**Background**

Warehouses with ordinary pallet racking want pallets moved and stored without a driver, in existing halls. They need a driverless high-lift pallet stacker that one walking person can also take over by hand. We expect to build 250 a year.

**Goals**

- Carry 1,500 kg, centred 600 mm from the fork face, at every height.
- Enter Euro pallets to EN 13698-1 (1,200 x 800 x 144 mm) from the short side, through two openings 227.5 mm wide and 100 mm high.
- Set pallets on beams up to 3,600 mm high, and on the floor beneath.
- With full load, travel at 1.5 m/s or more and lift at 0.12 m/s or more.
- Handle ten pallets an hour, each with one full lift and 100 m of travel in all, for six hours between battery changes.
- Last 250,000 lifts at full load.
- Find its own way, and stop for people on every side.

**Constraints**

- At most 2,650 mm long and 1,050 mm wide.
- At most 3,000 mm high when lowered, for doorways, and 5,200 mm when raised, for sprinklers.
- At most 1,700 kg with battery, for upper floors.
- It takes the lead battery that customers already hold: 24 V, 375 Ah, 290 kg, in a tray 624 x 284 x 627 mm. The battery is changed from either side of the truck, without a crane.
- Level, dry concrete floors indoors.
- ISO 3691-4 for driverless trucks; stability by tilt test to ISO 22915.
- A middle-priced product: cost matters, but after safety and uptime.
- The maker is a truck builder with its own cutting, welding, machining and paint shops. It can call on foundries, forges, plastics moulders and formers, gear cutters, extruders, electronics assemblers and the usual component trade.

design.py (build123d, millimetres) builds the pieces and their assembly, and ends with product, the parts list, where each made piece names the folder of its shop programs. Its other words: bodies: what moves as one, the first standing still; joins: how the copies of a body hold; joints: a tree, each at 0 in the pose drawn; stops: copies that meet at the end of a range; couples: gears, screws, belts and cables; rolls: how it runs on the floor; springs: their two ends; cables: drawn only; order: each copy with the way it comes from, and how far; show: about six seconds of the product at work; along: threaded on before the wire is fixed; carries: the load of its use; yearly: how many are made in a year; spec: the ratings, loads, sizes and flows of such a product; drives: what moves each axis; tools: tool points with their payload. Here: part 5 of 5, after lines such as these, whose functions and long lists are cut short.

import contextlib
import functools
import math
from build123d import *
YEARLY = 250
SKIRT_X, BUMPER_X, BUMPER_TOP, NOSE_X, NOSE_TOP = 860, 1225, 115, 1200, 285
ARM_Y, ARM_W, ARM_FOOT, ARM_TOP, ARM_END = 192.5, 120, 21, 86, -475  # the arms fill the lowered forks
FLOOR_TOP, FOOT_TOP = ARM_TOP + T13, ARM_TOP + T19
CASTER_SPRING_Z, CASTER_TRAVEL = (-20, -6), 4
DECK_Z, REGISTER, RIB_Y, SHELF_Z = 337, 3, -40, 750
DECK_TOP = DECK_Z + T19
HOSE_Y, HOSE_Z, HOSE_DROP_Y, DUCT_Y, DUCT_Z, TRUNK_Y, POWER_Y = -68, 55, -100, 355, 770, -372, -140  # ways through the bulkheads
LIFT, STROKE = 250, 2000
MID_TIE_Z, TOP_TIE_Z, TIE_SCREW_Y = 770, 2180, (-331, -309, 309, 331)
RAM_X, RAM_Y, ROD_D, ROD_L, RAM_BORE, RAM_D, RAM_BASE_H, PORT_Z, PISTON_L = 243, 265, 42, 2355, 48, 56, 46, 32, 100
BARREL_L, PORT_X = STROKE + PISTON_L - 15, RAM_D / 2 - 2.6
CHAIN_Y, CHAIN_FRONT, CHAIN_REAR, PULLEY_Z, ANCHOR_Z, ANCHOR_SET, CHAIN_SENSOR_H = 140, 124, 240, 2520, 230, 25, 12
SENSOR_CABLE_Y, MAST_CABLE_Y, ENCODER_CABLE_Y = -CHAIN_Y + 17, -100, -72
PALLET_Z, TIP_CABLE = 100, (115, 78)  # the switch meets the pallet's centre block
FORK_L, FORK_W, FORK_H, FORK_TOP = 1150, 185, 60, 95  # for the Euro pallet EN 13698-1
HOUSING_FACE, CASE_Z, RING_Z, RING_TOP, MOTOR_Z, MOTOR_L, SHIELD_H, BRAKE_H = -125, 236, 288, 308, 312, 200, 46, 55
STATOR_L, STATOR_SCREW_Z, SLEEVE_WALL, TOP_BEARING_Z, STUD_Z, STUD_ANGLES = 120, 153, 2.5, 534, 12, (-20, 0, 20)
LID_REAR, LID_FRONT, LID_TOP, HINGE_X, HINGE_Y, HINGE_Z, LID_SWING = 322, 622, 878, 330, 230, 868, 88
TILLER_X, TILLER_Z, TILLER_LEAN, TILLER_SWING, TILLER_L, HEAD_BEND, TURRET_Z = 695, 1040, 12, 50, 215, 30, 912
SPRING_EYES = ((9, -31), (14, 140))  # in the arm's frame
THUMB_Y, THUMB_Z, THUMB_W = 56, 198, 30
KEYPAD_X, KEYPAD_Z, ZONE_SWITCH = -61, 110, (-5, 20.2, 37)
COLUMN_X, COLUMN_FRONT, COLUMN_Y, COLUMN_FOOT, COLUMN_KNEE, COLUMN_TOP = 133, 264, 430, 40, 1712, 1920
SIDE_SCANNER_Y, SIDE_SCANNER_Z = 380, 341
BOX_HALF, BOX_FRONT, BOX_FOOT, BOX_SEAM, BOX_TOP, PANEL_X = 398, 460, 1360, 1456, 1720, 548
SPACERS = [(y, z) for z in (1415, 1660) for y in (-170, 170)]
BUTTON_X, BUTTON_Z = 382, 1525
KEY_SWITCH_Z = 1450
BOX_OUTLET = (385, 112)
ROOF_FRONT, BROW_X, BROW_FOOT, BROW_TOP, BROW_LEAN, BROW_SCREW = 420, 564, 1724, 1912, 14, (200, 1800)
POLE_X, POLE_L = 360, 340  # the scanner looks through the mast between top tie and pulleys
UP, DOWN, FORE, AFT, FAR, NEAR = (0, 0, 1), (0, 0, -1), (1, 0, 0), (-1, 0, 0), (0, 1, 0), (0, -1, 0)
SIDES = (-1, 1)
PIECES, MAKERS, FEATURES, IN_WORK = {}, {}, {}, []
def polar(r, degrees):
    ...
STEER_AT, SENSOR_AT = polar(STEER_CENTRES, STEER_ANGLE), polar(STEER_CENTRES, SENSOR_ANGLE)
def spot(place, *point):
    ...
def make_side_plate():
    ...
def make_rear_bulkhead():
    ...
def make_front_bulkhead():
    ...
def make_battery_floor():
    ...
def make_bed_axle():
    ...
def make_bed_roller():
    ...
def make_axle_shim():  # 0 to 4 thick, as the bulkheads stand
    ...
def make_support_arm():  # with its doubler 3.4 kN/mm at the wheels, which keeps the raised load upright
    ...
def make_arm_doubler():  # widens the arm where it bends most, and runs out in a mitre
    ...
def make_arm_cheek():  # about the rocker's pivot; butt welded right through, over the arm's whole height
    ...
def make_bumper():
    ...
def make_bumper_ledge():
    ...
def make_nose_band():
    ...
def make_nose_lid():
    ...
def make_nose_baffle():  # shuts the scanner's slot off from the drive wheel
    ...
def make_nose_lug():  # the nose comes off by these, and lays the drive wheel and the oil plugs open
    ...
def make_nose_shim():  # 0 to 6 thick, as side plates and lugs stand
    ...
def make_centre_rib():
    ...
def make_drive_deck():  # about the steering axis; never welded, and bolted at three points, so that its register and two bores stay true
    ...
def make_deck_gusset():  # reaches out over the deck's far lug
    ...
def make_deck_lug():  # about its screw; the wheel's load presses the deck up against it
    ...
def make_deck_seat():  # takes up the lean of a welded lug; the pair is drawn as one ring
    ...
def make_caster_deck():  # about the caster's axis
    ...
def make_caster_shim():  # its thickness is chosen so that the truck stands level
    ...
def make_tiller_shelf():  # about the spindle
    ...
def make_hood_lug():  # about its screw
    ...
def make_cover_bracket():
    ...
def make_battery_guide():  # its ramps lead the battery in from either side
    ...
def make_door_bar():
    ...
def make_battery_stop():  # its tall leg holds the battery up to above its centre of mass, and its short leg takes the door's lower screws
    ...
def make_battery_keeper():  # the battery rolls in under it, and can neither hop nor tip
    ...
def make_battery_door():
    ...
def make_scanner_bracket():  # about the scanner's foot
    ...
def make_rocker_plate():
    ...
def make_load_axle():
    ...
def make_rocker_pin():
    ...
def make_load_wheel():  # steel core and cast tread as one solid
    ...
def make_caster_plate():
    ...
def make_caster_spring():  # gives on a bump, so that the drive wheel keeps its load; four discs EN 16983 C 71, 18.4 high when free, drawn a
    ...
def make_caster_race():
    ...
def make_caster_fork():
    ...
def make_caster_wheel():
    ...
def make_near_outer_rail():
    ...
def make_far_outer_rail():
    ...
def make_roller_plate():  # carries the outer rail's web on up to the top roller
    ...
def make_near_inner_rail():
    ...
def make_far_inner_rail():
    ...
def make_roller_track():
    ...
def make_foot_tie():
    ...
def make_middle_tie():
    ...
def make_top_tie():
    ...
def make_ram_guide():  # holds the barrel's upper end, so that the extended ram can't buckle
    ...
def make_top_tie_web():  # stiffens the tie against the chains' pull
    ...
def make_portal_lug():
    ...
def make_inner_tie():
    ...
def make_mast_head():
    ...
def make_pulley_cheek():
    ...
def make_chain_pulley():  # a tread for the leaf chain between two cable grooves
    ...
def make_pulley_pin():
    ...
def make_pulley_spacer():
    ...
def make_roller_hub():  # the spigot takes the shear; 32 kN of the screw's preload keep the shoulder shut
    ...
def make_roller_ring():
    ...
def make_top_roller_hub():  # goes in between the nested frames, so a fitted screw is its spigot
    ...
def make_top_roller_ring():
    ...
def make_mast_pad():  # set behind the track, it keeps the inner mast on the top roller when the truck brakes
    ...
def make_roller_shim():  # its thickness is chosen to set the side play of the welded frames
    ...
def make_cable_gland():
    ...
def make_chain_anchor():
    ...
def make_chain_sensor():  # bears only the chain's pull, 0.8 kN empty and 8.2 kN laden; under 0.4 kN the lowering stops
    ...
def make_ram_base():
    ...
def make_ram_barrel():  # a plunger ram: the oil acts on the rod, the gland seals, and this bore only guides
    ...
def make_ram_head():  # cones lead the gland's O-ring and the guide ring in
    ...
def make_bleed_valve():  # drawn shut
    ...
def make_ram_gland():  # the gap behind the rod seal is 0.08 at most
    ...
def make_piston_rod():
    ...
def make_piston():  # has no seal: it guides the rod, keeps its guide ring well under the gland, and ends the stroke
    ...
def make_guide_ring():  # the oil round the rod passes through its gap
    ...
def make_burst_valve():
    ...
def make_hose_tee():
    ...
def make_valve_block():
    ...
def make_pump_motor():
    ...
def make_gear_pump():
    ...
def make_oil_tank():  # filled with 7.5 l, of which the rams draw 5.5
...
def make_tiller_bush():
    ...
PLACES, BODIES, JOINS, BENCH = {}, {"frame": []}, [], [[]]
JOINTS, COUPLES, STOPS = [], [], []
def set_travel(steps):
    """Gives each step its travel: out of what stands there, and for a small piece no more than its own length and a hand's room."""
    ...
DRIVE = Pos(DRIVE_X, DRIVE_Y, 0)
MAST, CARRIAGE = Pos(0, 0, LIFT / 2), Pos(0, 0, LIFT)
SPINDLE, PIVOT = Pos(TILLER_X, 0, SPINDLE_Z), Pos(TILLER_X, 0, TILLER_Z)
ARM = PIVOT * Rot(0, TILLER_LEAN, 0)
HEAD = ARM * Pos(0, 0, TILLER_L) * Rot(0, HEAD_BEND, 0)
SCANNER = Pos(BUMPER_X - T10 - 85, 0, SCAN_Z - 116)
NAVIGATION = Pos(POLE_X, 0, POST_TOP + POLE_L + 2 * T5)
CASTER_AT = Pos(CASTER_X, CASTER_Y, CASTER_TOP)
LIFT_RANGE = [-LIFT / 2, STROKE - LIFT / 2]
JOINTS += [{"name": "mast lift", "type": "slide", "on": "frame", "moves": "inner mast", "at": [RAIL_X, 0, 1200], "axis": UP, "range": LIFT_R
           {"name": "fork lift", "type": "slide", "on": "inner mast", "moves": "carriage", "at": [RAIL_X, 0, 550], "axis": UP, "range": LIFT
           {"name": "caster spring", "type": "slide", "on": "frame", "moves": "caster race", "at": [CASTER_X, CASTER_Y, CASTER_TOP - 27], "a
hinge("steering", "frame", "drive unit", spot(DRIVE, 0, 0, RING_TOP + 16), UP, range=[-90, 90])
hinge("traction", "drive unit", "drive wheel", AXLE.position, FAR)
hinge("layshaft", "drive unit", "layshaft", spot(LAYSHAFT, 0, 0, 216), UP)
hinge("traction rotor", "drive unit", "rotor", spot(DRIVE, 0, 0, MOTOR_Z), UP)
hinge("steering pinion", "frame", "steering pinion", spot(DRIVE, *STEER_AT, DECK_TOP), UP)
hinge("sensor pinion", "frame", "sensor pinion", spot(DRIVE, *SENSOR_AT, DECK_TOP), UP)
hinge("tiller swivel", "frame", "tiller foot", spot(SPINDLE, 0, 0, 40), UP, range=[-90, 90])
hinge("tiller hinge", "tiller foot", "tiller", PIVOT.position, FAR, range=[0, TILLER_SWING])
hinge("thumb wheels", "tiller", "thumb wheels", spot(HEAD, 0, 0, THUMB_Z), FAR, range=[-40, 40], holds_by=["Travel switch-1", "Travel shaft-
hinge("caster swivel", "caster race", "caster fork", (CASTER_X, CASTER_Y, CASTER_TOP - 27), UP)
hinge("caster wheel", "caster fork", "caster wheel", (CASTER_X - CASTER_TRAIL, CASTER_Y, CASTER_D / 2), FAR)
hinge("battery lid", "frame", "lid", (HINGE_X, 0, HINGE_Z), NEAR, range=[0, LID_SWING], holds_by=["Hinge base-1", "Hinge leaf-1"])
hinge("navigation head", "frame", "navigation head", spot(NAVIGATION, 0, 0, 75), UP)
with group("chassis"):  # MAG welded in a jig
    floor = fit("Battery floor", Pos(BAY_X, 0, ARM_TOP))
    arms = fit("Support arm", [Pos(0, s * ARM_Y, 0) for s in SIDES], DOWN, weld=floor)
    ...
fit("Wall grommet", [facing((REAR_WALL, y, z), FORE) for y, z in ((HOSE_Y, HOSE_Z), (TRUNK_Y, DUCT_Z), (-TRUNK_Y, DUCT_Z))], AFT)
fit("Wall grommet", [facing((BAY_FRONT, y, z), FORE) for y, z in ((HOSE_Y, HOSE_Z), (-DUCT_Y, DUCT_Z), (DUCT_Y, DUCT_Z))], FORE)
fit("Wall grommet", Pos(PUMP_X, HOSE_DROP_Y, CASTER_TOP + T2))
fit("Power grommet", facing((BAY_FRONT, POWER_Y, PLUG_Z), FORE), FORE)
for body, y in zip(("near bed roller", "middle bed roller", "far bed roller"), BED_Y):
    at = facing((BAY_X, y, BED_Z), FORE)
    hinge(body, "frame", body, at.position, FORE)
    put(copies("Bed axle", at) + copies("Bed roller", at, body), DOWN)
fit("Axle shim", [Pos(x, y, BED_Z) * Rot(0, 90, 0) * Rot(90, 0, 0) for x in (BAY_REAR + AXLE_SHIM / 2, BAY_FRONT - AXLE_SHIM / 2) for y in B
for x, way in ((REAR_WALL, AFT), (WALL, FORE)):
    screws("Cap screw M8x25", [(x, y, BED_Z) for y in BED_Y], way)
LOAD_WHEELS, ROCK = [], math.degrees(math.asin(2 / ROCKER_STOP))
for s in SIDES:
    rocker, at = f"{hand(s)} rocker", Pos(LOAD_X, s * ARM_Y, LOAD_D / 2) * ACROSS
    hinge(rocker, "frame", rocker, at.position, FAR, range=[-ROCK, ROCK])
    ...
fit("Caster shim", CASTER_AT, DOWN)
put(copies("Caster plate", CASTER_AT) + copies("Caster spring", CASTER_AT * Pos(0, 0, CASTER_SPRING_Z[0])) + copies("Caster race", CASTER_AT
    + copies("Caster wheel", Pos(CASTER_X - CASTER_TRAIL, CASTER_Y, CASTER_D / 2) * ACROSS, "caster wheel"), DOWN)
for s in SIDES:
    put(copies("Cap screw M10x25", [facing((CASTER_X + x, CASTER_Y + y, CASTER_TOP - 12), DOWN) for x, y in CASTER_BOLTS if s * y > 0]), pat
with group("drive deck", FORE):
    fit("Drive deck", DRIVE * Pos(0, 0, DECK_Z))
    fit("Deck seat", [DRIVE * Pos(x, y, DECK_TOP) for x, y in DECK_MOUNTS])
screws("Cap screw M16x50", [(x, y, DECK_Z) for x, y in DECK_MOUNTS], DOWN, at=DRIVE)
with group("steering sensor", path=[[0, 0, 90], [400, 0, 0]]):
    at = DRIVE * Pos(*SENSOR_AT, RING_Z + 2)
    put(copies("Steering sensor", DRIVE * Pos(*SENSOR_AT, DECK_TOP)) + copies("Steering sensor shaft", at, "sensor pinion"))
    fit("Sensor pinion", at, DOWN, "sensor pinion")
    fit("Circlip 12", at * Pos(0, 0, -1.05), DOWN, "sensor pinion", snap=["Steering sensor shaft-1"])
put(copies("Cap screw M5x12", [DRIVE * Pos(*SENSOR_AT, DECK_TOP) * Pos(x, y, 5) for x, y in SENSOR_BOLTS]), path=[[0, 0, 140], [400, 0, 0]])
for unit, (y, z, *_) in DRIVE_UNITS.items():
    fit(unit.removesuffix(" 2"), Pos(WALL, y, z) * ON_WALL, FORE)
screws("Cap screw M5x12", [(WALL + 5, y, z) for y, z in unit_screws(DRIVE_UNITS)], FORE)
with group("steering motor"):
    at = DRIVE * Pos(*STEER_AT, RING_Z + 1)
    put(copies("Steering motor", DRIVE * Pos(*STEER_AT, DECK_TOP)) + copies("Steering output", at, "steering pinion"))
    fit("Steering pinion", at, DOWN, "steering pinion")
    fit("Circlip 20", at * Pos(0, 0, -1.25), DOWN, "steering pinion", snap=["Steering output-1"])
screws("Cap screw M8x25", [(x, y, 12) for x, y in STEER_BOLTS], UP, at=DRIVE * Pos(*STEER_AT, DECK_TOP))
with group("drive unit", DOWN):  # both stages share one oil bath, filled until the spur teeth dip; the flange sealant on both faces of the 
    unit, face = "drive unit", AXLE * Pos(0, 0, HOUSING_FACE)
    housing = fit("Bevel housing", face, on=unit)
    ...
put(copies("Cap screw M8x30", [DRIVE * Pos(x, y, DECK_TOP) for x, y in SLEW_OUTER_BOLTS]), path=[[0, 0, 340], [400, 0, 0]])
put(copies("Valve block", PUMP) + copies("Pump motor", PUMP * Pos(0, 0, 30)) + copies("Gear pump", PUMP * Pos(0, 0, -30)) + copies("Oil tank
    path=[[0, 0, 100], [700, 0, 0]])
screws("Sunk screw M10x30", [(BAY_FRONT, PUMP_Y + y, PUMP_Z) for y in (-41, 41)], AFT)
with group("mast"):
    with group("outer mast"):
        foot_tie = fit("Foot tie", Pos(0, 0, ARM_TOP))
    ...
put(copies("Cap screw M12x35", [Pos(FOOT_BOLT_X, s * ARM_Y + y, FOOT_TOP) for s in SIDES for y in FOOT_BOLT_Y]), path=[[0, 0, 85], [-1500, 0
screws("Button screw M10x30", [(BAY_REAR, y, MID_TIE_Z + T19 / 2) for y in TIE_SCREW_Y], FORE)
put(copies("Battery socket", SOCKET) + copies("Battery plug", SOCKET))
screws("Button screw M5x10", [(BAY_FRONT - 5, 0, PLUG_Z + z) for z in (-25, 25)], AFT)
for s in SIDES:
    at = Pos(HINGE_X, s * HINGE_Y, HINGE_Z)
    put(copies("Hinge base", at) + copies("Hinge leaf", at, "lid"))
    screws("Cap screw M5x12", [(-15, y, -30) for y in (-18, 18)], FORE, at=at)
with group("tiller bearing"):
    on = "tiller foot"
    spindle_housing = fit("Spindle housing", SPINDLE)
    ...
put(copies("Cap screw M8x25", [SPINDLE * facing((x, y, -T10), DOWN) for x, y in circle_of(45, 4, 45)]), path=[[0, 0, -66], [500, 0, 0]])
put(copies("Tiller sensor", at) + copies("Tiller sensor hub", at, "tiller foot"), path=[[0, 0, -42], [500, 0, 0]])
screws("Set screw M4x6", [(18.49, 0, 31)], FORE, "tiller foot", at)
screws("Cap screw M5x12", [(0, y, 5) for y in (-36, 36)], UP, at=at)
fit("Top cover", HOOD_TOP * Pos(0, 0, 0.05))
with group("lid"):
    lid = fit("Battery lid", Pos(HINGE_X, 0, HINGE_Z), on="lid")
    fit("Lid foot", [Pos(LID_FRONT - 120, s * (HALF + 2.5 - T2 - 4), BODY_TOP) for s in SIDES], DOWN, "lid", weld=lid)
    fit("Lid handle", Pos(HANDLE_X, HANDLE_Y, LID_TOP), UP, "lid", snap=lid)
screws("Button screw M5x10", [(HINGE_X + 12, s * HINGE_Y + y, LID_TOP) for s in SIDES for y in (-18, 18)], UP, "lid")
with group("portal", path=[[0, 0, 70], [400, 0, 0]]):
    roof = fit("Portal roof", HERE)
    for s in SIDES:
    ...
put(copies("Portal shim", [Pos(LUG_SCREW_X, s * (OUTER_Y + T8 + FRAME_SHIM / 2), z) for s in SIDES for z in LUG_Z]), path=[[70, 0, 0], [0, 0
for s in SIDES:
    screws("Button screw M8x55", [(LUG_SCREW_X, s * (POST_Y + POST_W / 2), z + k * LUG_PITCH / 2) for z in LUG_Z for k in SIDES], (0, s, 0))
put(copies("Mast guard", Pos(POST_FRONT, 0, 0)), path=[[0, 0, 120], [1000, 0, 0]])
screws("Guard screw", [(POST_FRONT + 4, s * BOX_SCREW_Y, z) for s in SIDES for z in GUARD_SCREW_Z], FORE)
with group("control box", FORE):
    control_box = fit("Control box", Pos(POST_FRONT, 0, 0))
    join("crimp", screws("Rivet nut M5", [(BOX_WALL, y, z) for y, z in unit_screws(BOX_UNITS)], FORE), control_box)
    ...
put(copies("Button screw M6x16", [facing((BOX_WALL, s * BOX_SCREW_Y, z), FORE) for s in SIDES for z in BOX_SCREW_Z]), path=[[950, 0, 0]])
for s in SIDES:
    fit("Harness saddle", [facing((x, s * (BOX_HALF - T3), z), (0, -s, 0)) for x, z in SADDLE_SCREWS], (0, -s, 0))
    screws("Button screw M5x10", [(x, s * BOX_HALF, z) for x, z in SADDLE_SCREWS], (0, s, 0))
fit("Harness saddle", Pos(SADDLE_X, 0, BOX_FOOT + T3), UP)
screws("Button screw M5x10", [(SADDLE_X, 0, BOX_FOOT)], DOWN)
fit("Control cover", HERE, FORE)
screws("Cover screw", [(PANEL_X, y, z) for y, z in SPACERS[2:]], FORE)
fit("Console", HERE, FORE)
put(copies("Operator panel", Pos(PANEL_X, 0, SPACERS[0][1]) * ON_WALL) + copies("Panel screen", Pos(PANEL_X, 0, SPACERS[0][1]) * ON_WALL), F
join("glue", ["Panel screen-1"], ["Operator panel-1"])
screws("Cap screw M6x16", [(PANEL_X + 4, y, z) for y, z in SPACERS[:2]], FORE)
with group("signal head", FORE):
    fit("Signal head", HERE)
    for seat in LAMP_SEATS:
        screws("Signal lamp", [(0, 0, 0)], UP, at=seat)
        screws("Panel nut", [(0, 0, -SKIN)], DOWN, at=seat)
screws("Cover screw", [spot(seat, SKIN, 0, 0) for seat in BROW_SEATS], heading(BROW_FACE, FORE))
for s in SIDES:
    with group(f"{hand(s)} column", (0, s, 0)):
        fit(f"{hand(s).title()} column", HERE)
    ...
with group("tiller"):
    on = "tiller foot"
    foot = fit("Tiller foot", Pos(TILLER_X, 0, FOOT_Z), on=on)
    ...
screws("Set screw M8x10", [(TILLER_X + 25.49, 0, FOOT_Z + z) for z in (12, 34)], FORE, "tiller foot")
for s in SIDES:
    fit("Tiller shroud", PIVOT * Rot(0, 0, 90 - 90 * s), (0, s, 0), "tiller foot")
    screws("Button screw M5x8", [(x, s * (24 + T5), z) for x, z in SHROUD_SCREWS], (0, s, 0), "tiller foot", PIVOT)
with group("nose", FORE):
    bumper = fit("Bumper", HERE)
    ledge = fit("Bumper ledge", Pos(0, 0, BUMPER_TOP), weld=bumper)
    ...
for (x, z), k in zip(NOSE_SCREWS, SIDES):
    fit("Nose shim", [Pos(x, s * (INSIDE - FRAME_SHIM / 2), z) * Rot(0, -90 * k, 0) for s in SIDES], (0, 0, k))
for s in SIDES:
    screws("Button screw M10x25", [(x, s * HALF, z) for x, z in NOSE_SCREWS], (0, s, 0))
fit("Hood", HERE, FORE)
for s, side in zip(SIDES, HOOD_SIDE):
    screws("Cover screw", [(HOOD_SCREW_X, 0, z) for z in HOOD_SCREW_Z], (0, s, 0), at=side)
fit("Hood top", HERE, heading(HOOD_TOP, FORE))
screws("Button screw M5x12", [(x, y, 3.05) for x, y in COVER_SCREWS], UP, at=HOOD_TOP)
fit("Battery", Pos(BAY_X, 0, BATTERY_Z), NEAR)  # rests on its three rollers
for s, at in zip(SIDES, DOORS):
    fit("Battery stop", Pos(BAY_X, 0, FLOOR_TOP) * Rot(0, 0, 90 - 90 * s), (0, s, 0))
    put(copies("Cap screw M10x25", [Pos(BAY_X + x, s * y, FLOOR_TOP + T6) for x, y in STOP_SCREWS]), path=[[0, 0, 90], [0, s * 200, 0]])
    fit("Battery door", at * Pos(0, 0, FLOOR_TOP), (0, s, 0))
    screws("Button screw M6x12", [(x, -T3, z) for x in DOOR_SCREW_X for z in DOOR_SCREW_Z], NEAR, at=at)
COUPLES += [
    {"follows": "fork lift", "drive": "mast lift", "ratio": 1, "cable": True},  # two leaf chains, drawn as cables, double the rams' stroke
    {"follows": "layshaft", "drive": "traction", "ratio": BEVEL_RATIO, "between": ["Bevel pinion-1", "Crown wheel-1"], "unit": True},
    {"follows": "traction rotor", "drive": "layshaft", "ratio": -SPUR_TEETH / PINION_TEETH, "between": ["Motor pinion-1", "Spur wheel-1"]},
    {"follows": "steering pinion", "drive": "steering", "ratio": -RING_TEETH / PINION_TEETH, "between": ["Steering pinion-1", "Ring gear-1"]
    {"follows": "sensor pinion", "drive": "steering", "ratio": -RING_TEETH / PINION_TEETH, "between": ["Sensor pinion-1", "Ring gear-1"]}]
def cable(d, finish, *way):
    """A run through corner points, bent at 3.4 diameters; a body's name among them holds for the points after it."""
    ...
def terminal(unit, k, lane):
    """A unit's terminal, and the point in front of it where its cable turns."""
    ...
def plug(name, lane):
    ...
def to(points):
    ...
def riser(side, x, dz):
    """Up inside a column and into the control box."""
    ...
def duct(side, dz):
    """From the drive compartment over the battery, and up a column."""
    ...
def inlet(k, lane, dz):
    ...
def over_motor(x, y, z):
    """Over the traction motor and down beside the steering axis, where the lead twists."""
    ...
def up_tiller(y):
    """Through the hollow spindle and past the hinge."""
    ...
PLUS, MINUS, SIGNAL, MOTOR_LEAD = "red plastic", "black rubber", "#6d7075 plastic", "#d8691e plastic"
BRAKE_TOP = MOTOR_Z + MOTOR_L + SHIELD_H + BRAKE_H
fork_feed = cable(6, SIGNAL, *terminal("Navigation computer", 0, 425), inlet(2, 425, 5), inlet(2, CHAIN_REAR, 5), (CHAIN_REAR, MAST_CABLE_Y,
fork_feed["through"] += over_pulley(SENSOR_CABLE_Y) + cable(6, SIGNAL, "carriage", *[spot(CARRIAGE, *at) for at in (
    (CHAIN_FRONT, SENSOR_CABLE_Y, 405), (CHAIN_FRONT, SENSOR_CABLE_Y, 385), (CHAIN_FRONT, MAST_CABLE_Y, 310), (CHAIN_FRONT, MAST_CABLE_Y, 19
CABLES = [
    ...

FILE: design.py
    *[cable(10, MOTOR_LEAD, *terminal("Traction inverter", k + 1, 712), *over_motor(0, 12 * (k - 1), 780), spot(DRIVE, *polar(103, angle), 655), spot(DRIVE, *polar(103, angle), MOTOR_Z + MOTOR_L + STUD_Z + 6))
      for k, angle in enumerate(STUD_ANGLES)],
    *[cable(5, SIGNAL, *start, *over_motor(x, 24, z), spot(DRIVE, 62, y, BRAKE_TOP + 42), spot(DRIVE, 62, y, BRAKE_TOP + 15), spot(DRIVE, 38, y, BRAKE_TOP + 15))
      for start, x, y, z in ((terminal("Traction inverter", 5, 720), -6, -3, 764), ([*terminal("Safety module", 4, 702), (702, 262, 690), (740, 262, 756)], -14, 3, 756))],  # motor encoder
    cable(5, SIGNAL, *terminal("Safety module", 5, 702), (702, 283, 690), (740, 283, 748), *over_motor(-10, 32, 748), spot(DRIVE, 36, 36, BRAKE_TOP + 40), spot(DRIVE, 36, 36, BRAKE_TOP)),  # brake
    cable(5, SIGNAL, *terminal("Safety module", 6, 706), *to(terminal("Traction inverter", 6, 706))),  # safe torque off
    cable(5, SIGNAL, *terminal("Safety module", 6, 716), *to(terminal("Pump controller", 5, 716))),
    cable(5, SIGNAL, *terminal("Safety module", 0, 704), *to(terminal("Main contactor", 1, 704))),  # coils and mirror contacts
    cable(5, SIGNAL, *terminal("Safety module", 1, 710), *to(terminal("Main contactor 2", 1, 710))),
    cable(5, SIGNAL, *terminal("Safety module", 2, 696), (696, 105, 520), spot(DRIVE, SENSOR_AT[0], SENSOR_AT[1] + 3, 440), spot(DRIVE, SENSOR_AT[0], SENSOR_AT[1] + 3, DECK_TOP + 50)),
    cable(3, SIGNAL, *terminal("Safety module", 3, 692), *up_tiller(-3.5), spot(ARM, -16, -13, 5), spot(ARM, ZONE_SWITCH[0], -13, ZONE_SWITCH[2]), spot(ARM, ZONE_SWITCH[0], -1.8, ZONE_SWITCH[2])),
    cable(8, MOTOR_LEAD, *terminal("Steering controller", 2, 715), (750, 40, 645), spot(DRIVE, *STEER_AT, 645), spot(DRIVE, *STEER_AT, DECK_TOP + 240)),
    cable(5, SIGNAL, *terminal("Steering controller", 3, 698), spot(DRIVE, *SENSOR_AT, 450), spot(DRIVE, *SENSOR_AT, DECK_TOP + 50)),
    cable(5, SIGNAL, *terminal("Steering controller", 3, 756), (756, 0, SHELF_Z - 15), (TILLER_X + 38, 0, SHELF_Z - 15)),
    cable(6, SIGNAL, *terminal("Steering controller", 4, 702), *up_tiller(1.5),
          spot(ARM, -16, 0, 15), spot(ARM, -18, 0, TILLER_L), spot(HEAD, -20, 0, 35), spot(HEAD, 0, 0, 85), spot(HEAD, 0, 0, THUMB_Z - 17)),
    *[cable(2, lead, "tiller", *[spot(HEAD, x, y, z) for x, z in ((-20, THUMB_Z), (-28, THUMB_Z), (-28, 222), (-19, 222))]) for lead, y in ((PLUS, -6), (MINUS, 6))],  # belly switch
    cable(4, SIGNAL, "tiller", *[spot(HEAD, x, 0, z) for x, z in ((KEYPAD_X + 12, KEYPAD_Z), (-9, KEYPAD_Z), (-9, THUMB_Z - 17))]),  # keypad
    cable(5, SIGNAL, *terminal("Traction inverter", 7, 706), (695, 200, 670), *to(terminal("Steering controller", 4, 696))),
    cable(5, SIGNAL, *terminal("Steering controller", 4, 746), *to(terminal("Pump controller", 4, 746))),
    cable(5, SIGNAL, *terminal("Pump controller", 4, 708), (708, -190, DUCT_Z + 6), *duct(-1, 6), inlet(0, 470, -6), *to(terminal("Navigation computer", 1, 470))),
    cable(5, SIGNAL, *terminal("Safety module", 7, 722), (722, 300, 660), (790, -60, 690), (790, -170, DUCT_Z), *duct(-1, 0), inlet(0, 436, 0), *to(terminal("Safety controller", 3, 436))),  # safe bus
    cable(5, SIGNAL, spot(SCANNER, -62, 0, 50), (1020, 0, 99), (920, -85, 99), (920, -85, DUCT_Z - 6), *duct(-1, -6), inlet(0, 440, 6), *to(terminal("Safety controller", 1, 440))),
    cable(5, PLUS, *terminal("Main fuse", 1, 752), (770, -70, 700), (800, 100, 805), (760, 270, 805), (720, DUCT_Y, DUCT_Z), *duct(1, 0), inlet(1, BUTTON_X - 4, 0), (BUTTON_X - 4, BOX_HALF - 40, KEY_SWITCH_Z)),
    cable(5, PLUS, (BUTTON_X + 4, BOX_HALF - 40, KEY_SWITCH_Z), (BUTTON_X + 4, 335, KEY_SWITCH_Z), (430, 335, KEY_SWITCH_Z), *to(terminal("Converter", 1, 430))),
    cable(5, MINUS, *terminal("Traction inverter", 4, 780), (735, DUCT_Y, DUCT_Z + 6), *duct(1, 6), inlet(1, 410, -6), *to(terminal("Converter", 2, 410))),
    cable(3, PLUS, *terminal("Traction inverter", 7, 716), (716, DUCT_Y, DUCT_Z - 4), *duct(1, -4), inlet(1, BUTTON_X, 4), (BUTTON_X, BOX_HALF - 40, KEY_SWITCH_Z + 4)),  # precharge
    cable(3, PLUS, *terminal("Safety module", 8, 700), (700, DUCT_Y, DUCT_Z - 7.5), *duct(1, -7.5), inlet(1, 400, 7.5), *to(terminal("Converter", 0, 400))),
    cable(5, SIGNAL, (COLUMN_X, -SIDE_SCANNER_Y - 10, SIDE_SCANNER_Z), (205, -SIDE_SCANNER_Y - 10, SIDE_SCANNER_Z), *riser(-1, 208, 12), inlet(0, 448, 12), *to(terminal("Safety controller", 2, 448))),
    cable(5, SIGNAL, (COLUMN_X, SIDE_SCANNER_Y + 10, SIDE_SCANNER_Z), (205, SIDE_SCANNER_Y + 10, SIDE_SCANNER_Z), *riser(1, 208, 9), inlet(1, 480, 9), *to(terminal("Safety controller", 2, 480))),
    *[cable(5, SIGNAL, (BUTTON_X, s * (BOX_HALF - 40), BUTTON_Z), (BUTTON_X, s * 335, BUTTON_Z), (458, -300, BUTTON_Z + 20), *to(terminal("Safety controller", 0, 458))) for s in SIDES],
    cable(5, PLUS, *terminal("Converter", 0, 490), *to(terminal("Safety controller", 4, 490))),
    cable(5, PLUS, *terminal("Converter", 0, 440), *to(terminal("Navigation computer", 4, 440))),
    cable(5, PLUS, *terminal("Converter", 0, 395), *to(plug("J1", 395))),
    cable(5, SIGNAL, *terminal("Safety controller", 5, 465), *to(terminal("Navigation computer", 5, 465))),
    cable(5, SIGNAL, *terminal("Safety controller", 6, 515), (515, -66, SPACERS[0][1]), (PANEL_X, -66, SPACERS[0][1])),  # reset and mode keys
    cable(5, SIGNAL, *terminal("Navigation computer", 3, 418), *to(plug("J2", 418))),
    cable(5, SIGNAL, *terminal("Navigation computer", 4, 418), *to(terminal("Radio", 0, 418))),
    cable(5, SIGNAL, *terminal("Navigation computer", 2, 505), (505, -60, SPACERS[0][1]), (PANEL_X, -60, SPACERS[0][1])),
    cable(6, SIGNAL, *terminal("Navigation computer", 3, 428), (BOX_OUTLET[0], BOX_OUTLET[1] - 9, 1695), (BOX_OUTLET[0], BOX_OUTLET[1] - 9, 1750), (POLE_X, 0, 1860), NAVIGATION.position),
    cable(4, SIGNAL, *plug("J4", BOX_OUTLET[0]), (BOX_OUTLET[0], BOX_OUTLET[1] + 9, 1680), (BOX_OUTLET[0], BOX_OUTLET[1] + 9, 1760), (385, 0, 1794), (490, 0, 1794), (490, 90, 1800), (ROOF_FRONT + 43, 90, 1800)),
    *[cable(4, SIGNAL, *plug("J3", BOX_OUTLET[0] + 6 * s), (BOX_OUTLET[0] + 6 * s, BOX_OUTLET[1], 1680), (BOX_OUTLET[0] + 6 * s, BOX_OUTLET[1], 1770), (385, 5 * s, 1804), (436, 5 * s, 1804),
            (440, 60 * s, 1870), spot(seat, 0, 0, -50), spot(seat, 0, 0, -22)) for s, seat in zip(SIDES, LAMP_SEATS)],
    cable(5, SIGNAL, *terminal("Safety controller", 7, 433), inlet(2, 433, -3), inlet(2, 300, -3), (CHAIN_REAR, ENCODER_CABLE_Y, 1497), (CHAIN_REAR, ENCODER_CABLE_Y, TOP_TIE_Z + 65), (CHAIN_REAR, -35, TOP_TIE_Z + 65)),
    *[cable(4, SIGNAL, *terminal("Safety controller", 7, 445), inlet(2, 445, 11 * s), inlet(2, 262, 11 * s), (262, s * 95, 1750), (CHAIN_REAR + 14, s * 90, TOP_TIE_Z - CHAIN_SENSOR_H / 2),
            (CHAIN_REAR + 5, s * (CHAIN_Y - 18), TOP_TIE_Z - CHAIN_SENSOR_H / 2)) for s in SIDES],  # chain sensors
    fork_feed,
    *[cable(4, SIGNAL, "carriage", *[spot(CARRIAGE, x, s * y, z) for x, y, z in ((0, 4, PALLET_Z - 3), (40, 4, PALLET_Z - 3), (40, 70, TIP_CABLE[1] - 2), (40, *TIP_CABLE), (-900, *TIP_CABLE), (-1000, ARM_Y, 78), (TIP_SCREWS[0][0] + 40, ARM_Y, 78))])
      for s in SIDES],  # they lie in the rebates of the forks' inner ribs
]

if __name__ == "__main__":
    set_travel(BENCH[0])
    assembly = Compound(children=[
        PLACES["Battery floor"][0] * make_battery_floor(),  # Battery floor-1
        *[place * make_support_arm() for place in PLACES["Support arm"]],  # Support arm
        *[place * make_arm_doubler() for place in PLACES["Arm doubler"]],  # Arm doubler
        PLACES["Rear bulkhead"][0] * make_rear_bulkhead(),  # Rear bulkhead-1
        PLACES["Front bulkhead"][0] * make_front_bulkhead(),  # Front bulkhead-1
        *[place * make_battery_guide() for place in PLACES["Battery guide"]],  # Battery guide
        *[place * make_arm_cheek() for place in PLACES["Arm cheek"]],  # Arm cheek
        PLACES["Centre rib"][0] * make_centre_rib(),  # Centre rib-1
        PLACES["Drive deck"][0] * make_drive_deck(),  # Drive deck-1
        PLACES["Deck gusset"][0] * make_deck_gusset(),  # Deck gusset-1
        *[place * make_deck_lug() for place in PLACES["Deck lug"]],  # Deck lug
        *[place * make_deck_seat() for place in PLACES["Deck seat"]],  # Deck seat
        PLACES["Caster deck"][0] * make_caster_deck(),  # Caster deck-1
        PLACES["Tiller shelf"][0] * make_tiller_shelf(),  # Tiller shelf-1
        *[place * make_cover_bracket() for place in PLACES["Cover bracket"]],  # Cover bracket
        *[place * make_hood_lug() for place in PLACES["Hood lug"]],  # Hood lug
        *[place * make_side_plate() for place in PLACES["Side plate"]],  # Side plate
        *[place * make_door_bar() for place in PLACES["Door bar"]],  # Door bar
        *[place * make_battery_keeper() for place in PLACES["Battery keeper"]],  # Battery keeper
        *[place * make_wall_grommet() for place in PLACES["Wall grommet"]],  # Wall grommet
        PLACES["Power grommet"][0] * make_power_grommet(),  # Power grommet-1
        *[place * make_bed_axle() for place in PLACES["Bed axle"]],  # Bed axle
        *[place * make_bed_roller() for place in PLACES["Bed roller"]],  # Bed roller
        *[place * make_axle_shim() for place in PLACES["Axle shim"]],  # Axle shim
        *[place * make_cap_screw_m8x25() for place in PLACES["Cap screw M8x25"]],  # Cap screw M8x25
        *[place * make_rocker_plate() for place in PLACES["Rocker plate"]],  # Rocker plate
        *[place * make_rocker_bush() for place in PLACES["Rocker bush"]],  # Rocker bush
        *[place * make_load_wheel() for place in PLACES["Load wheel"]],  # Load wheel
        *[place * make_bearing_6204_inner() for place in PLACES["Bearing 6204 inner"]],  # Bearing 6204 inner
        *[place * make_bearing_6204_outer() for place in PLACES["Bearing 6204 outer"]],  # Bearing 6204 outer
        *[place * make_load_axle() for place in PLACES["Load axle"]],  # Load axle
        *[place * make_shim_ring() for place in PLACES["Shim ring"]],  # Shim ring
        *[place * make_rocker_pin() for place in PLACES["Rocker pin"]],  # Rocker pin
        *[place * make_shim_pack_20() for place in PLACES["Shim pack 20"]],  # Shim pack 20
        *[place * make_circlip_20() for place in PLACES["Circlip 20"]],  # Circlip 20
        *[place * make_dowel_8x120() for place in PLACES["Dowel 8x120"]],  # Dowel 8x120
        PLACES["Caster shim"][0] * make_caster_shim(),  # Caster shim-1
        PLACES["Caster plate"][0] * make_caster_plate(),  # Caster plate-1
        PLACES["Caster spring"][0] * make_caster_spring(),  # Caster spring-1
        PLACES["Caster race"][0] * make_caster_race(),  # Caster race-1
        PLACES["Caster fork"][0] * make_caster_fork(),  # Caster fork-1

        PLACES["Caster wheel"][0] * make_caster_wheel(),  # Caster wheel-1
        *[place * make_cap_screw_m10x25() for place in PLACES["Cap screw M10x25"]],  # Cap screw M10x25
        PLACES["Steering sensor"][0] * make_steering_sensor(),  # Steering sensor-1
        PLACES["Steering sensor shaft"][0] * make_steering_sensor_shaft(),  # Steering sensor shaft-1
        PLACES["Sensor pinion"][0] * make_sensor_pinion(),  # Sensor pinion-1
        *[place * make_cap_screw_m5x12() for place in PLACES["Cap screw M5x12"]],  # Cap screw M5x12
        PLACES["Traction inverter"][0] * make_traction_inverter(),  # Traction inverter-1
        PLACES["Steering controller"][0] * make_steering_controller(),  # Steering controller-1
        PLACES["Pump controller"][0] * make_pump_controller(),  # Pump controller-1
        *[place * make_main_contactor() for place in PLACES["Main contactor"]],  # Main contactor
        PLACES["Main fuse"][0] * make_main_fuse(),  # Main fuse-1
        PLACES["Steering fuse"][0] * make_steering_fuse(),  # Steering fuse-1
        PLACES["Safety module"][0] * make_safety_module(),  # Safety module-1
        PLACES["Steering motor"][0] * make_steering_motor(),  # Steering motor-1
        PLACES["Steering output"][0] * make_steering_output(),  # Steering output-1
        PLACES["Steering pinion"][0] * make_steering_pinion(),  # Steering pinion-1
        PLACES["Bevel housing"][0] * make_bevel_housing(),  # Bevel housing-1
        PLACES["Wheel bearing inner"][0] * make_wheel_bearing_inner(),  # Wheel bearing inner-1
        PLACES["Wheel bearing outer"][0] * make_wheel_bearing_outer(),  # Wheel bearing outer-1
        PLACES["Bearing retainer"][0] * make_bearing_retainer(),  # Bearing retainer-1
        PLACES["Wheel seal"][0] * make_wheel_seal(),  # Wheel seal-1
        PLACES["Wheel shaft"][0] * make_wheel_shaft(),  # Wheel shaft-1
        PLACES["Crown shim"][0] * make_crown_shim(),  # Crown shim-1
        PLACES["Crown wheel"][0] * make_crown_wheel(),  # Crown wheel-1
        PLACES["Shaft washer"][0] * make_shaft_washer(),  # Shaft washer-1
        *[place * make_sunk_screw_m10x30() for place in PLACES["Sunk screw M10x30"]],  # Sunk screw M10x30
        PLACES["Gear cover"][0] * make_gear_cover(),  # Gear cover-1
        PLACES["Cover seal"][0] * make_cover_seal(),  # Cover seal-1
        *[place * make_cap_screw_m6x16() for place in PLACES["Cap screw M6x16"]],  # Cap screw M6x16
        PLACES["Oil plug"][0] * make_oil_plug(),  # Oil plug-1
        PLACES["Bevel pinion"][0] * make_bevel_pinion(),  # Bevel pinion-1
        PLACES["Pinion bearing inner"][0] * make_pinion_bearing_inner(),  # Pinion bearing inner-1
        PLACES["Pinion bearing outer"][0] * make_pinion_bearing_outer(),  # Pinion bearing outer-1
        PLACES["Spur case"][0] * make_spur_case(),  # Spur case-1
        *[place * make_dowel_8x20() for place in PLACES["Dowel 8x20"]],  # Dowel 8x20
        PLACES["Level plug"][0] * make_level_plug(),  # Level plug-1
        PLACES["Breather"][0] * make_breather(),  # Breather-1
        PLACES["Spur wheel"][0] * make_spur_wheel(),  # Spur wheel-1
        PLACES["Shaft nut"][0] * make_shaft_nut(),  # Shaft nut-1
        PLACES["Ring gear"][0] * make_ring_gear(),  # Ring gear-1
        PLACES["Motor seal"][0] * make_motor_seal(),  # Motor seal-1
        PLACES["Motor shaft"][0] * make_motor_shaft(),  # Motor shaft-1
        PLACES["Traction rotor"][0] * make_traction_rotor(),  # Traction rotor-1
        PLACES["Bearing 6205 inner"][0] * make_bearing_6205_inner(),  # Bearing 6205 inner-1
        PLACES["Bearing 6205 outer"][0] * make_bearing_6205_outer(),  # Bearing 6205 outer-1
        *[place * make_key_5x5() for place in PLACES["Key 5x5"]],  # Key 5x5
        PLACES["Motor pinion"][0] * make_motor_pinion(),  # Motor pinion-1
        PLACES["Circlip 16"][0] * make_circlip_16(),  # Circlip 16-1
        *[place * make_sunk_screw_m8x35() for place in PLACES["Sunk screw M8x35"]],  # Sunk screw M8x35
        *[place * make_sunk_screw_m8x45() for place in PLACES["Sunk screw M8x45"]],  # Sunk screw M8x45
        PLACES["Slewing inner ring"][0] * make_slewing_inner_ring(),  # Slewing inner ring-1
        PLACES["Slewing outer ring"][0] * make_slewing_outer_ring(),  # Slewing outer ring-1
        *[place * make_cap_screw_m8x40() for place in PLACES["Cap screw M8x40"]],  # Cap screw M8x40
        PLACES["Stator sleeve"][0] * make_stator_sleeve(),  # Stator sleeve-1
        PLACES["Motor housing"][0] * make_motor_housing(),  # Motor housing-1
        PLACES["Traction stator"][0] * make_traction_stator(),  # Traction stator-1
        *[place * make_set_screw_m8x10() for place in PLACES["Set screw M8x10"]],  # Set screw M8x10
        *[place * make_tie_rod() for place in PLACES["Tie rod"]],  # Tie rod
        PLACES["Wave washer"][0] * make_wave_washer(),  # Wave washer-1
        PLACES["Motor shield"][0] * make_motor_shield(),  # Motor shield-1
        *[place * make_motor_stud() for place in PLACES["Motor stud"]],  # Motor stud
        *[place * make_nut_m6() for place in PLACES["Nut M6"]],  # Nut M6
        PLACES["Brake magnet"][0] * make_brake_magnet(),  # Brake magnet-1
        PLACES["Brake disc"][0] * make_brake_disc(),  # Brake disc-1
        *[place * make_cap_screw_m6x65() for place in PLACES["Cap screw M6x65"]],  # Cap screw M6x65
        PLACES["Motor encoder"][0] * make_motor_encoder(),  # Motor encoder-1
        PLACES["Motor encoder hub"][0] * make_motor_encoder_hub(),  # Motor encoder hub-1
        *[place * make_set_screw_m4x6() for place in PLACES["Set screw M4x6"]],  # Set screw M4x6
        PLACES["Wheel centre"][0] * make_wheel_centre(),  # Wheel centre-1
        PLACES["Tyre band"][0] * make_tyre_band(),  # Tyre band-1
        PLACES["Drive tyre"][0] * make_drive_tyre(),  # Drive tyre-1
        *[place * make_cap_screw_m8x30() for place in PLACES["Cap screw M8x30"]],  # Cap screw M8x30
        PLACES["Valve block"][0] * make_valve_block(),  # Valve block-1
        PLACES["Pump motor"][0] * make_pump_motor(),  # Pump motor-1
        PLACES["Gear pump"][0] * make_gear_pump(),  # Gear pump-1
        PLACES["Oil tank"][0] * make_oil_tank(),  # Oil tank-1
        PLACES["Foot tie"][0] * make_foot_tie(),  # Foot tie-1
        PLACES["Near outer rail"][0] * make_near_outer_rail(),  # Near outer rail-1
        PLACES["Far outer rail"][0] * make_far_outer_rail(),  # Far outer rail-1
        PLACES["Middle tie"][0] * make_middle_tie(),  # Middle tie-1
        PLACES["Top tie"][0] * make_top_tie(),  # Top tie-1
        PLACES["Top tie web"][0] * make_top_tie_web(),  # Top tie web-1
        *[place * make_portal_lug() for place in PLACES["Portal lug"]],  # Portal lug
        *[place * make_roller_plate() for place in PLACES["Roller plate"]],  # Roller plate
        *[place * make_ram_guide() for place in PLACES["Ram guide"]],  # Ram guide
        *[place * make_cap_screw_m8x20() for place in PLACES["Cap screw M8x20"]],  # Cap screw M8x20
        *[place * make_ram_barrel() for place in PLACES["Ram barrel"]],  # Ram barrel
        *[place * make_ram_base() for place in PLACES["Ram base"]],  # Ram base
        *[place * make_ram_head() for place in PLACES["Ram head"]],  # Ram head
        *[place * make_piston_rod() for place in PLACES["Piston rod"]],  # Piston rod
        *[place * make_piston() for place in PLACES["Piston"]],  # Piston
        *[place * make_guide_ring() for place in PLACES["Guide ring"]],  # Guide ring
        *[place * make_ram_gland() for place in PLACES["Ram gland"]],  # Ram gland
        *[place * make_gland_seal() for place in PLACES["Gland seal"]],  # Gland seal
        *[place * make_rod_seal() for place in PLACES["Rod seal"]],  # Rod seal
        *[place * make_wiper() for place in PLACES["Wiper"]],  # Wiper
        *[place * make_cap_screw_m10x30() for place in PLACES["Cap screw M10x30"]],  # Cap screw M10x30
        *[place * make_burst_valve() for place in PLACES["Burst valve"]],  # Burst valve
        *[place * make_bleed_valve() for place in PLACES["Bleed valve"]],  # Bleed valve
        PLACES["Hose tee"][0] * make_hose_tee(),  # Hose tee-1
        PLACES["Height encoder"][0] * make_height_encoder(),  # Height encoder-1
        *[place * make_chain_anchor() for place in PLACES["Chain anchor"]],  # Chain anchor
        *[place * make_nut_m16() for place in PLACES["Nut M16"]],  # Nut M16
        *[place * make_chain_sensor() for place in PLACES["Chain sensor"]],  # Chain sensor
        *[place * make_cable_gland() for place in PLACES["Cable gland"]],  # Cable gland
        PLACES["Mast head"][0] * make_mast_head(),  # Mast head-1
        PLACES["Near inner rail"][0] * make_near_inner_rail(),  # Near inner rail-1
        PLACES["Far inner rail"][0] * make_far_inner_rail(),  # Far inner rail-1
        *[place * make_inner_tie() for place in PLACES["Inner tie"]],  # Inner tie
        *[place * make_pulley_cheek() for place in PLACES["Pulley cheek"]],  # Pulley cheek
        *[place * make_roller_track() for place in PLACES["Roller track"]],  # Roller track
        *[place * make_roller_hub() for place in PLACES["Roller hub"]],  # Roller hub
        *[place * make_roller_ring() for place in PLACES["Roller ring"]],  # Roller ring
        *[place * make_roller_shim() for place in PLACES["Roller shim"]],  # Roller shim
        *[place * make_sunk_screw_m16x40() for place in PLACES["Sunk screw M16x40"]],  # Sunk screw M16x40
        *[place * make_chain_pulley() for place in PLACES["Chain pulley"]],  # Chain pulley
        *[place * make_pulley_bearing_inner() for place in PLACES["Pulley bearing inner"]],  # Pulley bearing inner
        *[place * make_pulley_bearing_outer() for place in PLACES["Pulley bearing outer"]],  # Pulley bearing outer
        *[place * make_pulley_spacer() for place in PLACES["Pulley spacer"]],  # Pulley spacer
        *[place * make_pulley_pin() for place in PLACES["Pulley pin"]],  # Pulley pin
        *[place * make_shim_pack_25() for place in PLACES["Shim pack 25"]],  # Shim pack 25
        *[place * make_circlip_25() for place in PLACES["Circlip 25"]],  # Circlip 25
        PLACES["Carriage plate"][0] * make_carriage_plate(),  # Carriage plate-1
        *[place * make_fork() for place in PLACES["Fork"]],  # Fork
        *[place * make_fork_rib() for place in PLACES["Fork rib"]],  # Fork rib
        *[place * make_carriage_cheek() for place in PLACES["Carriage cheek"]],  # Carriage cheek
        *[place * make_tip_splice() for place in PLACES["Tip splice"]],  # Tip splice
        *[place * make_heel_bar() for place in PLACES["Heel bar"]],  # Heel bar
        *[place * make_fork_shank() for place in PLACES["Fork shank"]],  # Fork shank
        PLACES["Anchor bar"][0] * make_anchor_bar(),  # Anchor bar-1
        *[place * make_roller_washer() for place in PLACES["Roller washer"]],  # Roller washer
        *[place * make_cap_screw_m16x50() for place in PLACES["Cap screw M16x50"]],  # Cap screw M16x50
        *[place * make_tip_sensor() for place in PLACES["Tip sensor"]],  # Tip sensor
        *[place * make_sunk_screw_m5x16() for place in PLACES["Sunk screw M5x16"]],  # Sunk screw M5x16
        PLACES["Pallet switch"][0] * make_pallet_switch(),  # Pallet switch-1
        *[place * make_cap_screw_m12x45() for place in PLACES["Cap screw M12x45"]],  # Cap screw M12x45
        *[place * make_top_roller_hub() for place in PLACES["Top roller hub"]],  # Top roller hub
        *[place * make_top_roller_ring() for place in PLACES["Top roller ring"]],  # Top roller ring
        *[place * make_fitted_screw() for place in PLACES["Fitted screw"]],  # Fitted screw
        *[place * make_mast_pad() for place in PLACES["Mast pad"]],  # Mast pad
        *[place * make_cap_screw_m12x35() for place in PLACES["Cap screw M12x35"]],  # Cap screw M12x35
        *[place * make_button_screw_m10x30() for place in PLACES["Button screw M10x30"]],  # Button screw M10x30
        PLACES["Battery socket"][0] * make_battery_socket(),  # Battery socket-1
        PLACES["Battery plug"][0] * make_battery_plug(),  # Battery plug-1
        *[place * make_button_screw_m5x10() for place in PLACES["Button screw M5x10"]],  # Button screw M5x10
        *[place * make_hinge_base() for place in PLACES["Hinge base"]],  # Hinge base
        *[place * make_hinge_leaf() for place in PLACES["Hinge leaf"]],  # Hinge leaf
        PLACES["Spindle housing"][0] * make_spindle_housing(),  # Spindle housing-1
        *[place * make_bearing_6005_inner() for place in PLACES["Bearing 6005 inner"]],  # Bearing 6005 inner
        *[place * make_bearing_6005_outer() for place in PLACES["Bearing 6005 outer"]],  # Bearing 6005 outer
        PLACES["Spindle spacer"][0] * make_spindle_spacer(),  # Spindle spacer-1
        PLACES["Bore circlip 47"][0] * make_bore_circlip_47(),  # Bore circlip 47-1
        *[place * make_dowel_12x40() for place in PLACES["Dowel 12x40"]],  # Dowel 12x40
        PLACES["Tiller spindle"][0] * make_tiller_spindle(),  # Tiller spindle-1
        PLACES["Swivel lever"][0] * make_swivel_lever(),  # Swivel lever-1
        PLACES["Key 8x7"][0] * make_key_8x7(),  # Key 8x7-1
        PLACES["Tiller sensor"][0] * make_tiller_sensor(),  # Tiller sensor-1
        PLACES["Tiller sensor hub"][0] * make_tiller_sensor_hub(),  # Tiller sensor hub-1
        PLACES["Top cover"][0] * make_top_cover(),  # Top cover-1
        PLACES["Battery lid"][0] * make_battery_lid(),  # Battery lid-1
        *[place * make_lid_foot() for place in PLACES["Lid foot"]],  # Lid foot
        PLACES["Lid handle"][0] * make_lid_handle(),  # Lid handle-1
        PLACES["Portal roof"][0] * make_portal_roof(),  # Portal roof-1
        PLACES["Near post"][0] * make_near_post(),  # Near post-1
        *[place * make_post_sleeve() for place in PLACES["Post sleeve"]],  # Post sleeve
        PLACES["Far post"][0] * make_far_post(),  # Far post-1
        PLACES["Scanner pole"][0] * make_scanner_pole(),  # Scanner pole-1
        PLACES["Scanner plate"][0] * make_scanner_plate(),  # Scanner plate-1
        *[place * make_rivet_nut_m6() for place in PLACES["Rivet nut M6"]],  # Rivet nut M6
        *[place * make_roof_grommet() for place in PLACES["Roof grommet"]],  # Roof grommet
        PLACES["Navigation base"][0] * make_navigation_base(),  # Navigation base-1
        PLACES["Navigation head"][0] * make_navigation_head(),  # Navigation head-1
        *[place * make_button_screw_m6x12() for place in PLACES["Button screw M6x12"]],  # Button screw M6x12
        PLACES["Horn"][0] * make_horn(),  # Horn-1
        *[place * make_head_spacer() for place in PLACES["Head spacer"]],  # Head spacer
        *[place * make_portal_shim() for place in PLACES["Portal shim"]],  # Portal shim
        *[place * make_button_screw_m8x55() for place in PLACES["Button screw M8x55"]],  # Button screw M8x55
        PLACES["Mast guard"][0] * make_mast_guard(),  # Mast guard-1
        *[place * make_guard_screw() for place in PLACES["Guard screw"]],  # Guard screw
        PLACES["Control box"][0] * make_control_box(),  # Control box-1
        *[place * make_rivet_nut_m5() for place in PLACES["Rivet nut M5"]],  # Rivet nut M5
        *[place * make_grommet() for place in PLACES["Grommet"]],  # Grommet
        PLACES["Safety controller"][0] * make_safety_controller(),  # Safety controller-1
        PLACES["Navigation computer"][0] * make_navigation_computer(),  # Navigation computer-1
        PLACES["Radio"][0] * make_radio(),  # Radio-1
        PLACES["Converter"][0] * make_converter(),  # Converter-1
        *[place * make_button_screw_m5x16() for place in PLACES["Button screw M5x16"]],  # Button screw M5x16
        *[place * make_board_pillar() for place in PLACES["Board pillar"]],  # Board pillar
        PLACES["Interface board"][0] * make_interface_board(),  # Interface board-1
        *[place * make_cap_screw_m3x6() for place in PLACES["Cap screw M3x6"]],  # Cap screw M3x6
        *[place * make_stop_button() for place in PLACES["Stop button"]],  # Stop button
        *[place * make_panel_nut() for place in PLACES["Panel nut"]],  # Panel nut
        PLACES["Key switch"][0] * make_key_switch(),  # Key switch-1
        *[place * make_cover_spacer() for place in PLACES["Cover spacer"]],  # Cover spacer
        *[place * make_button_screw_m6x16() for place in PLACES["Button screw M6x16"]],  # Button screw M6x16
        *[place * make_harness_saddle() for place in PLACES["Harness saddle"]],  # Harness saddle
        PLACES["Control cover"][0] * make_control_cover(),  # Control cover-1
        *[place * make_cover_screw() for place in PLACES["Cover screw"]],  # Cover screw
        PLACES["Console"][0] * make_console(),  # Console-1
        PLACES["Operator panel"][0] * make_operator_panel(),  # Operator panel-1
        PLACES["Panel screen"][0] * make_panel_screen(),  # Panel screen-1
        PLACES["Signal head"][0] * make_signal_head(),  # Signal head-1
        *[place * make_signal_lamp() for place in PLACES["Signal lamp"]],  # Signal lamp
        PLACES["Near column"][0] * make_near_column(),  # Near column-1
        *[place * make_side_scanner() for place in PLACES["Side scanner"]],  # Side scanner
        *[place * make_side_scanner_window() for place in PLACES["Side scanner window"]],  # Side scanner window
        PLACES["Far column"][0] * make_far_column(),  # Far column-1
        PLACES["Tiller foot"][0] * make_tiller_foot(),  # Tiller foot-1
        *[place * make_tiller_cheek() for place in PLACES["Tiller cheek"]],  # Tiller cheek
        PLACES["Tiller arm"][0] * make_tiller_arm(),  # Tiller arm-1
        *[place * make_tiller_bush() for place in PLACES["Tiller bush"]],  # Tiller bush
        PLACES["Zone switch"][0] * make_zone_switch(),  # Zone switch-1
        PLACES["Gas spring"][0] * make_gas_spring(),  # Gas spring-1
        PLACES["Dowel 6x40"][0] * make_dowel_6x40(),  # Dowel 6x40-1
        PLACES["Tiller pin"][0] * make_tiller_pin(),  # Tiller pin-1
        *[place * make_shim_pack_12() for place in PLACES["Shim pack 12"]],  # Shim pack 12
        *[place * make_circlip_12() for place in PLACES["Circlip 12"]],  # Circlip 12
        PLACES["Dowel 6x50"][0] * make_dowel_6x50(),  # Dowel 6x50-1
        *[place * make_stop_pin() for place in PLACES["Stop pin"]],  # Stop pin
        PLACES["Far head half"][0] * make_far_head_half(),  # Far head half-1
        *[place * make_loop_grip() for place in PLACES["Loop grip"]],  # Loop grip
        *[place * make_button_screw_m8x20() for place in PLACES["Button screw M8x20"]],  # Button screw M8x20
        PLACES["Travel switch"][0] * make_travel_switch(),  # Travel switch-1
        PLACES["Travel shaft"][0] * make_travel_shaft(),  # Travel shaft-1
        PLACES["Belly button"][0] * make_belly_button(),  # Belly button-1
        PLACES["Tiller keypad"][0] * make_tiller_keypad(),  # Tiller keypad-1
        PLACES["Near head half"][0] * make_near_head_half(),  # Near head half-1
        *[place * make_tapping_screw() for place in PLACES["Tapping screw"]],  # Tapping screw
        *[place * make_thumb_wheel() for place in PLACES["Thumb wheel"]],  # Thumb wheel
        *[place * make_tiller_shroud() for place in PLACES["Tiller shroud"]],  # Tiller shroud
        *[place * make_button_screw_m5x8() for place in PLACES["Button screw M5x8"]],  # Button screw M5x8
        PLACES["Bumper"][0] * make_bumper(),  # Bumper-1
        PLACES["Bumper ledge"][0] * make_bumper_ledge(),  # Bumper ledge-1
        PLACES["Nose band"][0] * make_nose_band(),  # Nose band-1
        *[place * make_nose_lug() for place in PLACES["Nose lug"]],  # Nose lug
        PLACES["Nose baffle"][0] * make_nose_baffle(),  # Nose baffle-1
        PLACES["Nose lid"][0] * make_nose_lid(),  # Nose lid-1
        PLACES["Scanner bracket"][0] * make_scanner_bracket(),  # Scanner bracket-1
        PLACES["Front scanner"][0] * make_front_scanner(),  # Front scanner-1
        PLACES["Front scanner window"][0] * make_front_scanner_window(),  # Front scanner window-1
        *[place * make_nose_shim() for place in PLACES["Nose shim"]],  # Nose shim
        *[place * make_button_screw_m10x25() for place in PLACES["Button screw M10x25"]],  # Button screw M10x25
        PLACES["Hood"][0] * make_hood(),  # Hood-1
        PLACES["Hood top"][0] * make_hood_top(),  # Hood top-1
        *[place * make_button_screw_m5x12() for place in PLACES["Button screw M5x12"]],  # Button screw M5x12
        PLACES["Battery"][0] * make_battery(),  # Battery-1
        *[place * make_battery_stop() for place in PLACES["Battery stop"]],  # Battery stop
        *[place * make_battery_door() for place in PLACES["Battery door"]],  # Battery door
    ])

product = {
    "name": "Driverless high-lift pallet stacker",
    "yearly": YEARLY,

    "pieces": {name: {word: value for word, value in facts.items() if value} for name, facts in PIECES.items()},
    "bodies": BODIES,
    "joins": JOINS,
    "joints": JOINTS,
    "couples": COUPLES,
    "stops": [*STOPS,
              {"joint": "mast lift", "at": LIFT_RANGE[0], "between": ["Piston-1", "Ram base-1"]},
              {"joint": "mast lift", "at": LIFT_RANGE[1], "between": ["Piston-1", "Ram gland-1"]},
              *[{"joint": "tiller swivel", "at": 90 * s, "between": [*swivel_lever, stop]} for s, stop in zip(SIDES, swivel_stops)],
              *[{"joint": "tiller hinge", "at": angle, "between": [*tiller_arm, stop]} for angle, stop in zip((0, TILLER_SWING), hinge_stops)],
              {"joint": "battery lid", "at": 0, "between": ["Lid foot-1", "Side plate-1"]},
              {"joint": "battery lid", "at": LID_SWING, "between": ["Battery lid-1", "Guard screw-1"]},
              *[{"joint": "caster spring", "at": end, "between": ["Caster race-1", "Caster plate-1"]} for end in (0, CASTER_TRAVEL)]],
    "springs": [{"copy": "Gas spring-1", "from": ["tiller foot", list(PIVOT.position + SPRING_FOOT)], "to": ["tiller", list(spot(ARM, SPRING_EYES[1][0], 0, SPRING_EYES[1][1]))]},
                {"copy": "Caster spring-1", "from": ["caster race", list(spot(CASTER_AT, 0, 0, CASTER_SPRING_Z[0]))], "to": ["frame", list(spot(CASTER_AT, 0, 0, CASTER_SPRING_Z[1]))]}],
    "rolls": {"along": FORE, "wheels": [["traction", "Drive tyre-1"], ["caster wheel", "Caster wheel-1"], *LOAD_WHEELS], "driven_by": "traction"},
    "drives": [{"joint": "traction", "by": ["Traction stator-1", "Traction rotor-1"], "rated": 175, "peak": 400, "speed": 850, "brake": True},  # 10.3 Nm x 18.2 x 0.94; 1.7 m/s
               {"joint": "steering", "by": ["Steering motor-1", "Steering output-1"], "rated": 150, "peak": 300, "speed": 80},  # 0.95 Nm x 35 x 6 x 0.78
               {"joint": "mast lift", "by": ["Ram barrel-1", "Piston-1"], "rated": 38800, "peak": 42900, "speed": 70, "brake": True},  # both plungers of 42 at 140 bar, relief at 155; the brake is the power pack's seat valve
               {"joint": "navigation head", "by": ["Navigation base-1", "Navigation head-1"], "rated": 0.03, "peak": 0.08, "speed": 2880}],  # the scanner's own motor; its torque is an estimate
    "tools": [{"on": "Fork-1", "at": [-600, 0, FORK_TOP + LIFT], "payload_kg": 1500}],
    "carries": [{"on": ["Fork-1", "Fork-2"], "newtons": 14715}],
    "cables": CABLES,
    "order": BENCH[0],
    "show": [{"move": {"mast lift": LIFT_RANGE[0], "navigation head": 360}, "seconds": 0.7},
             {"move": {"traction": -400, "navigation head": 900}, "seconds": 1.2},
             {"move": {"mast lift": 0, "navigation head": 1080}, "seconds": 0.5},
             {"move": {"traction": 0, "navigation head": 1620}, "seconds": 1.2},
             {"move": {"steering": 70, "tiller swivel": 45, "navigation head": 1980}, "seconds": 0.7},
             {"move": {"steering": 0, "tiller swivel": 0, "navigation head": 2340}, "seconds": 0.7},
             {"move": {"mast lift": 1000, "navigation head": 3060}, "seconds": 1.8},
             {"move": {"mast lift": 0, "navigation head": 3600}, "seconds": 1.4}],
    "spec": {"grams": 1400000, "size": [FORK_L + BUMPER_X, 910, None], "volts": 24,
             "flows": [{"of": "oil", "bar": 155, "in": [RAM_X, s * (RAM_Y - PORT_X - 22), FOOT_TOP + PORT_Z], "out": [RAM_X, s * RAM_Y, FOOT_TOP + RAM_BASE_H + 40], "bore": 6} for s in SIDES]},
}
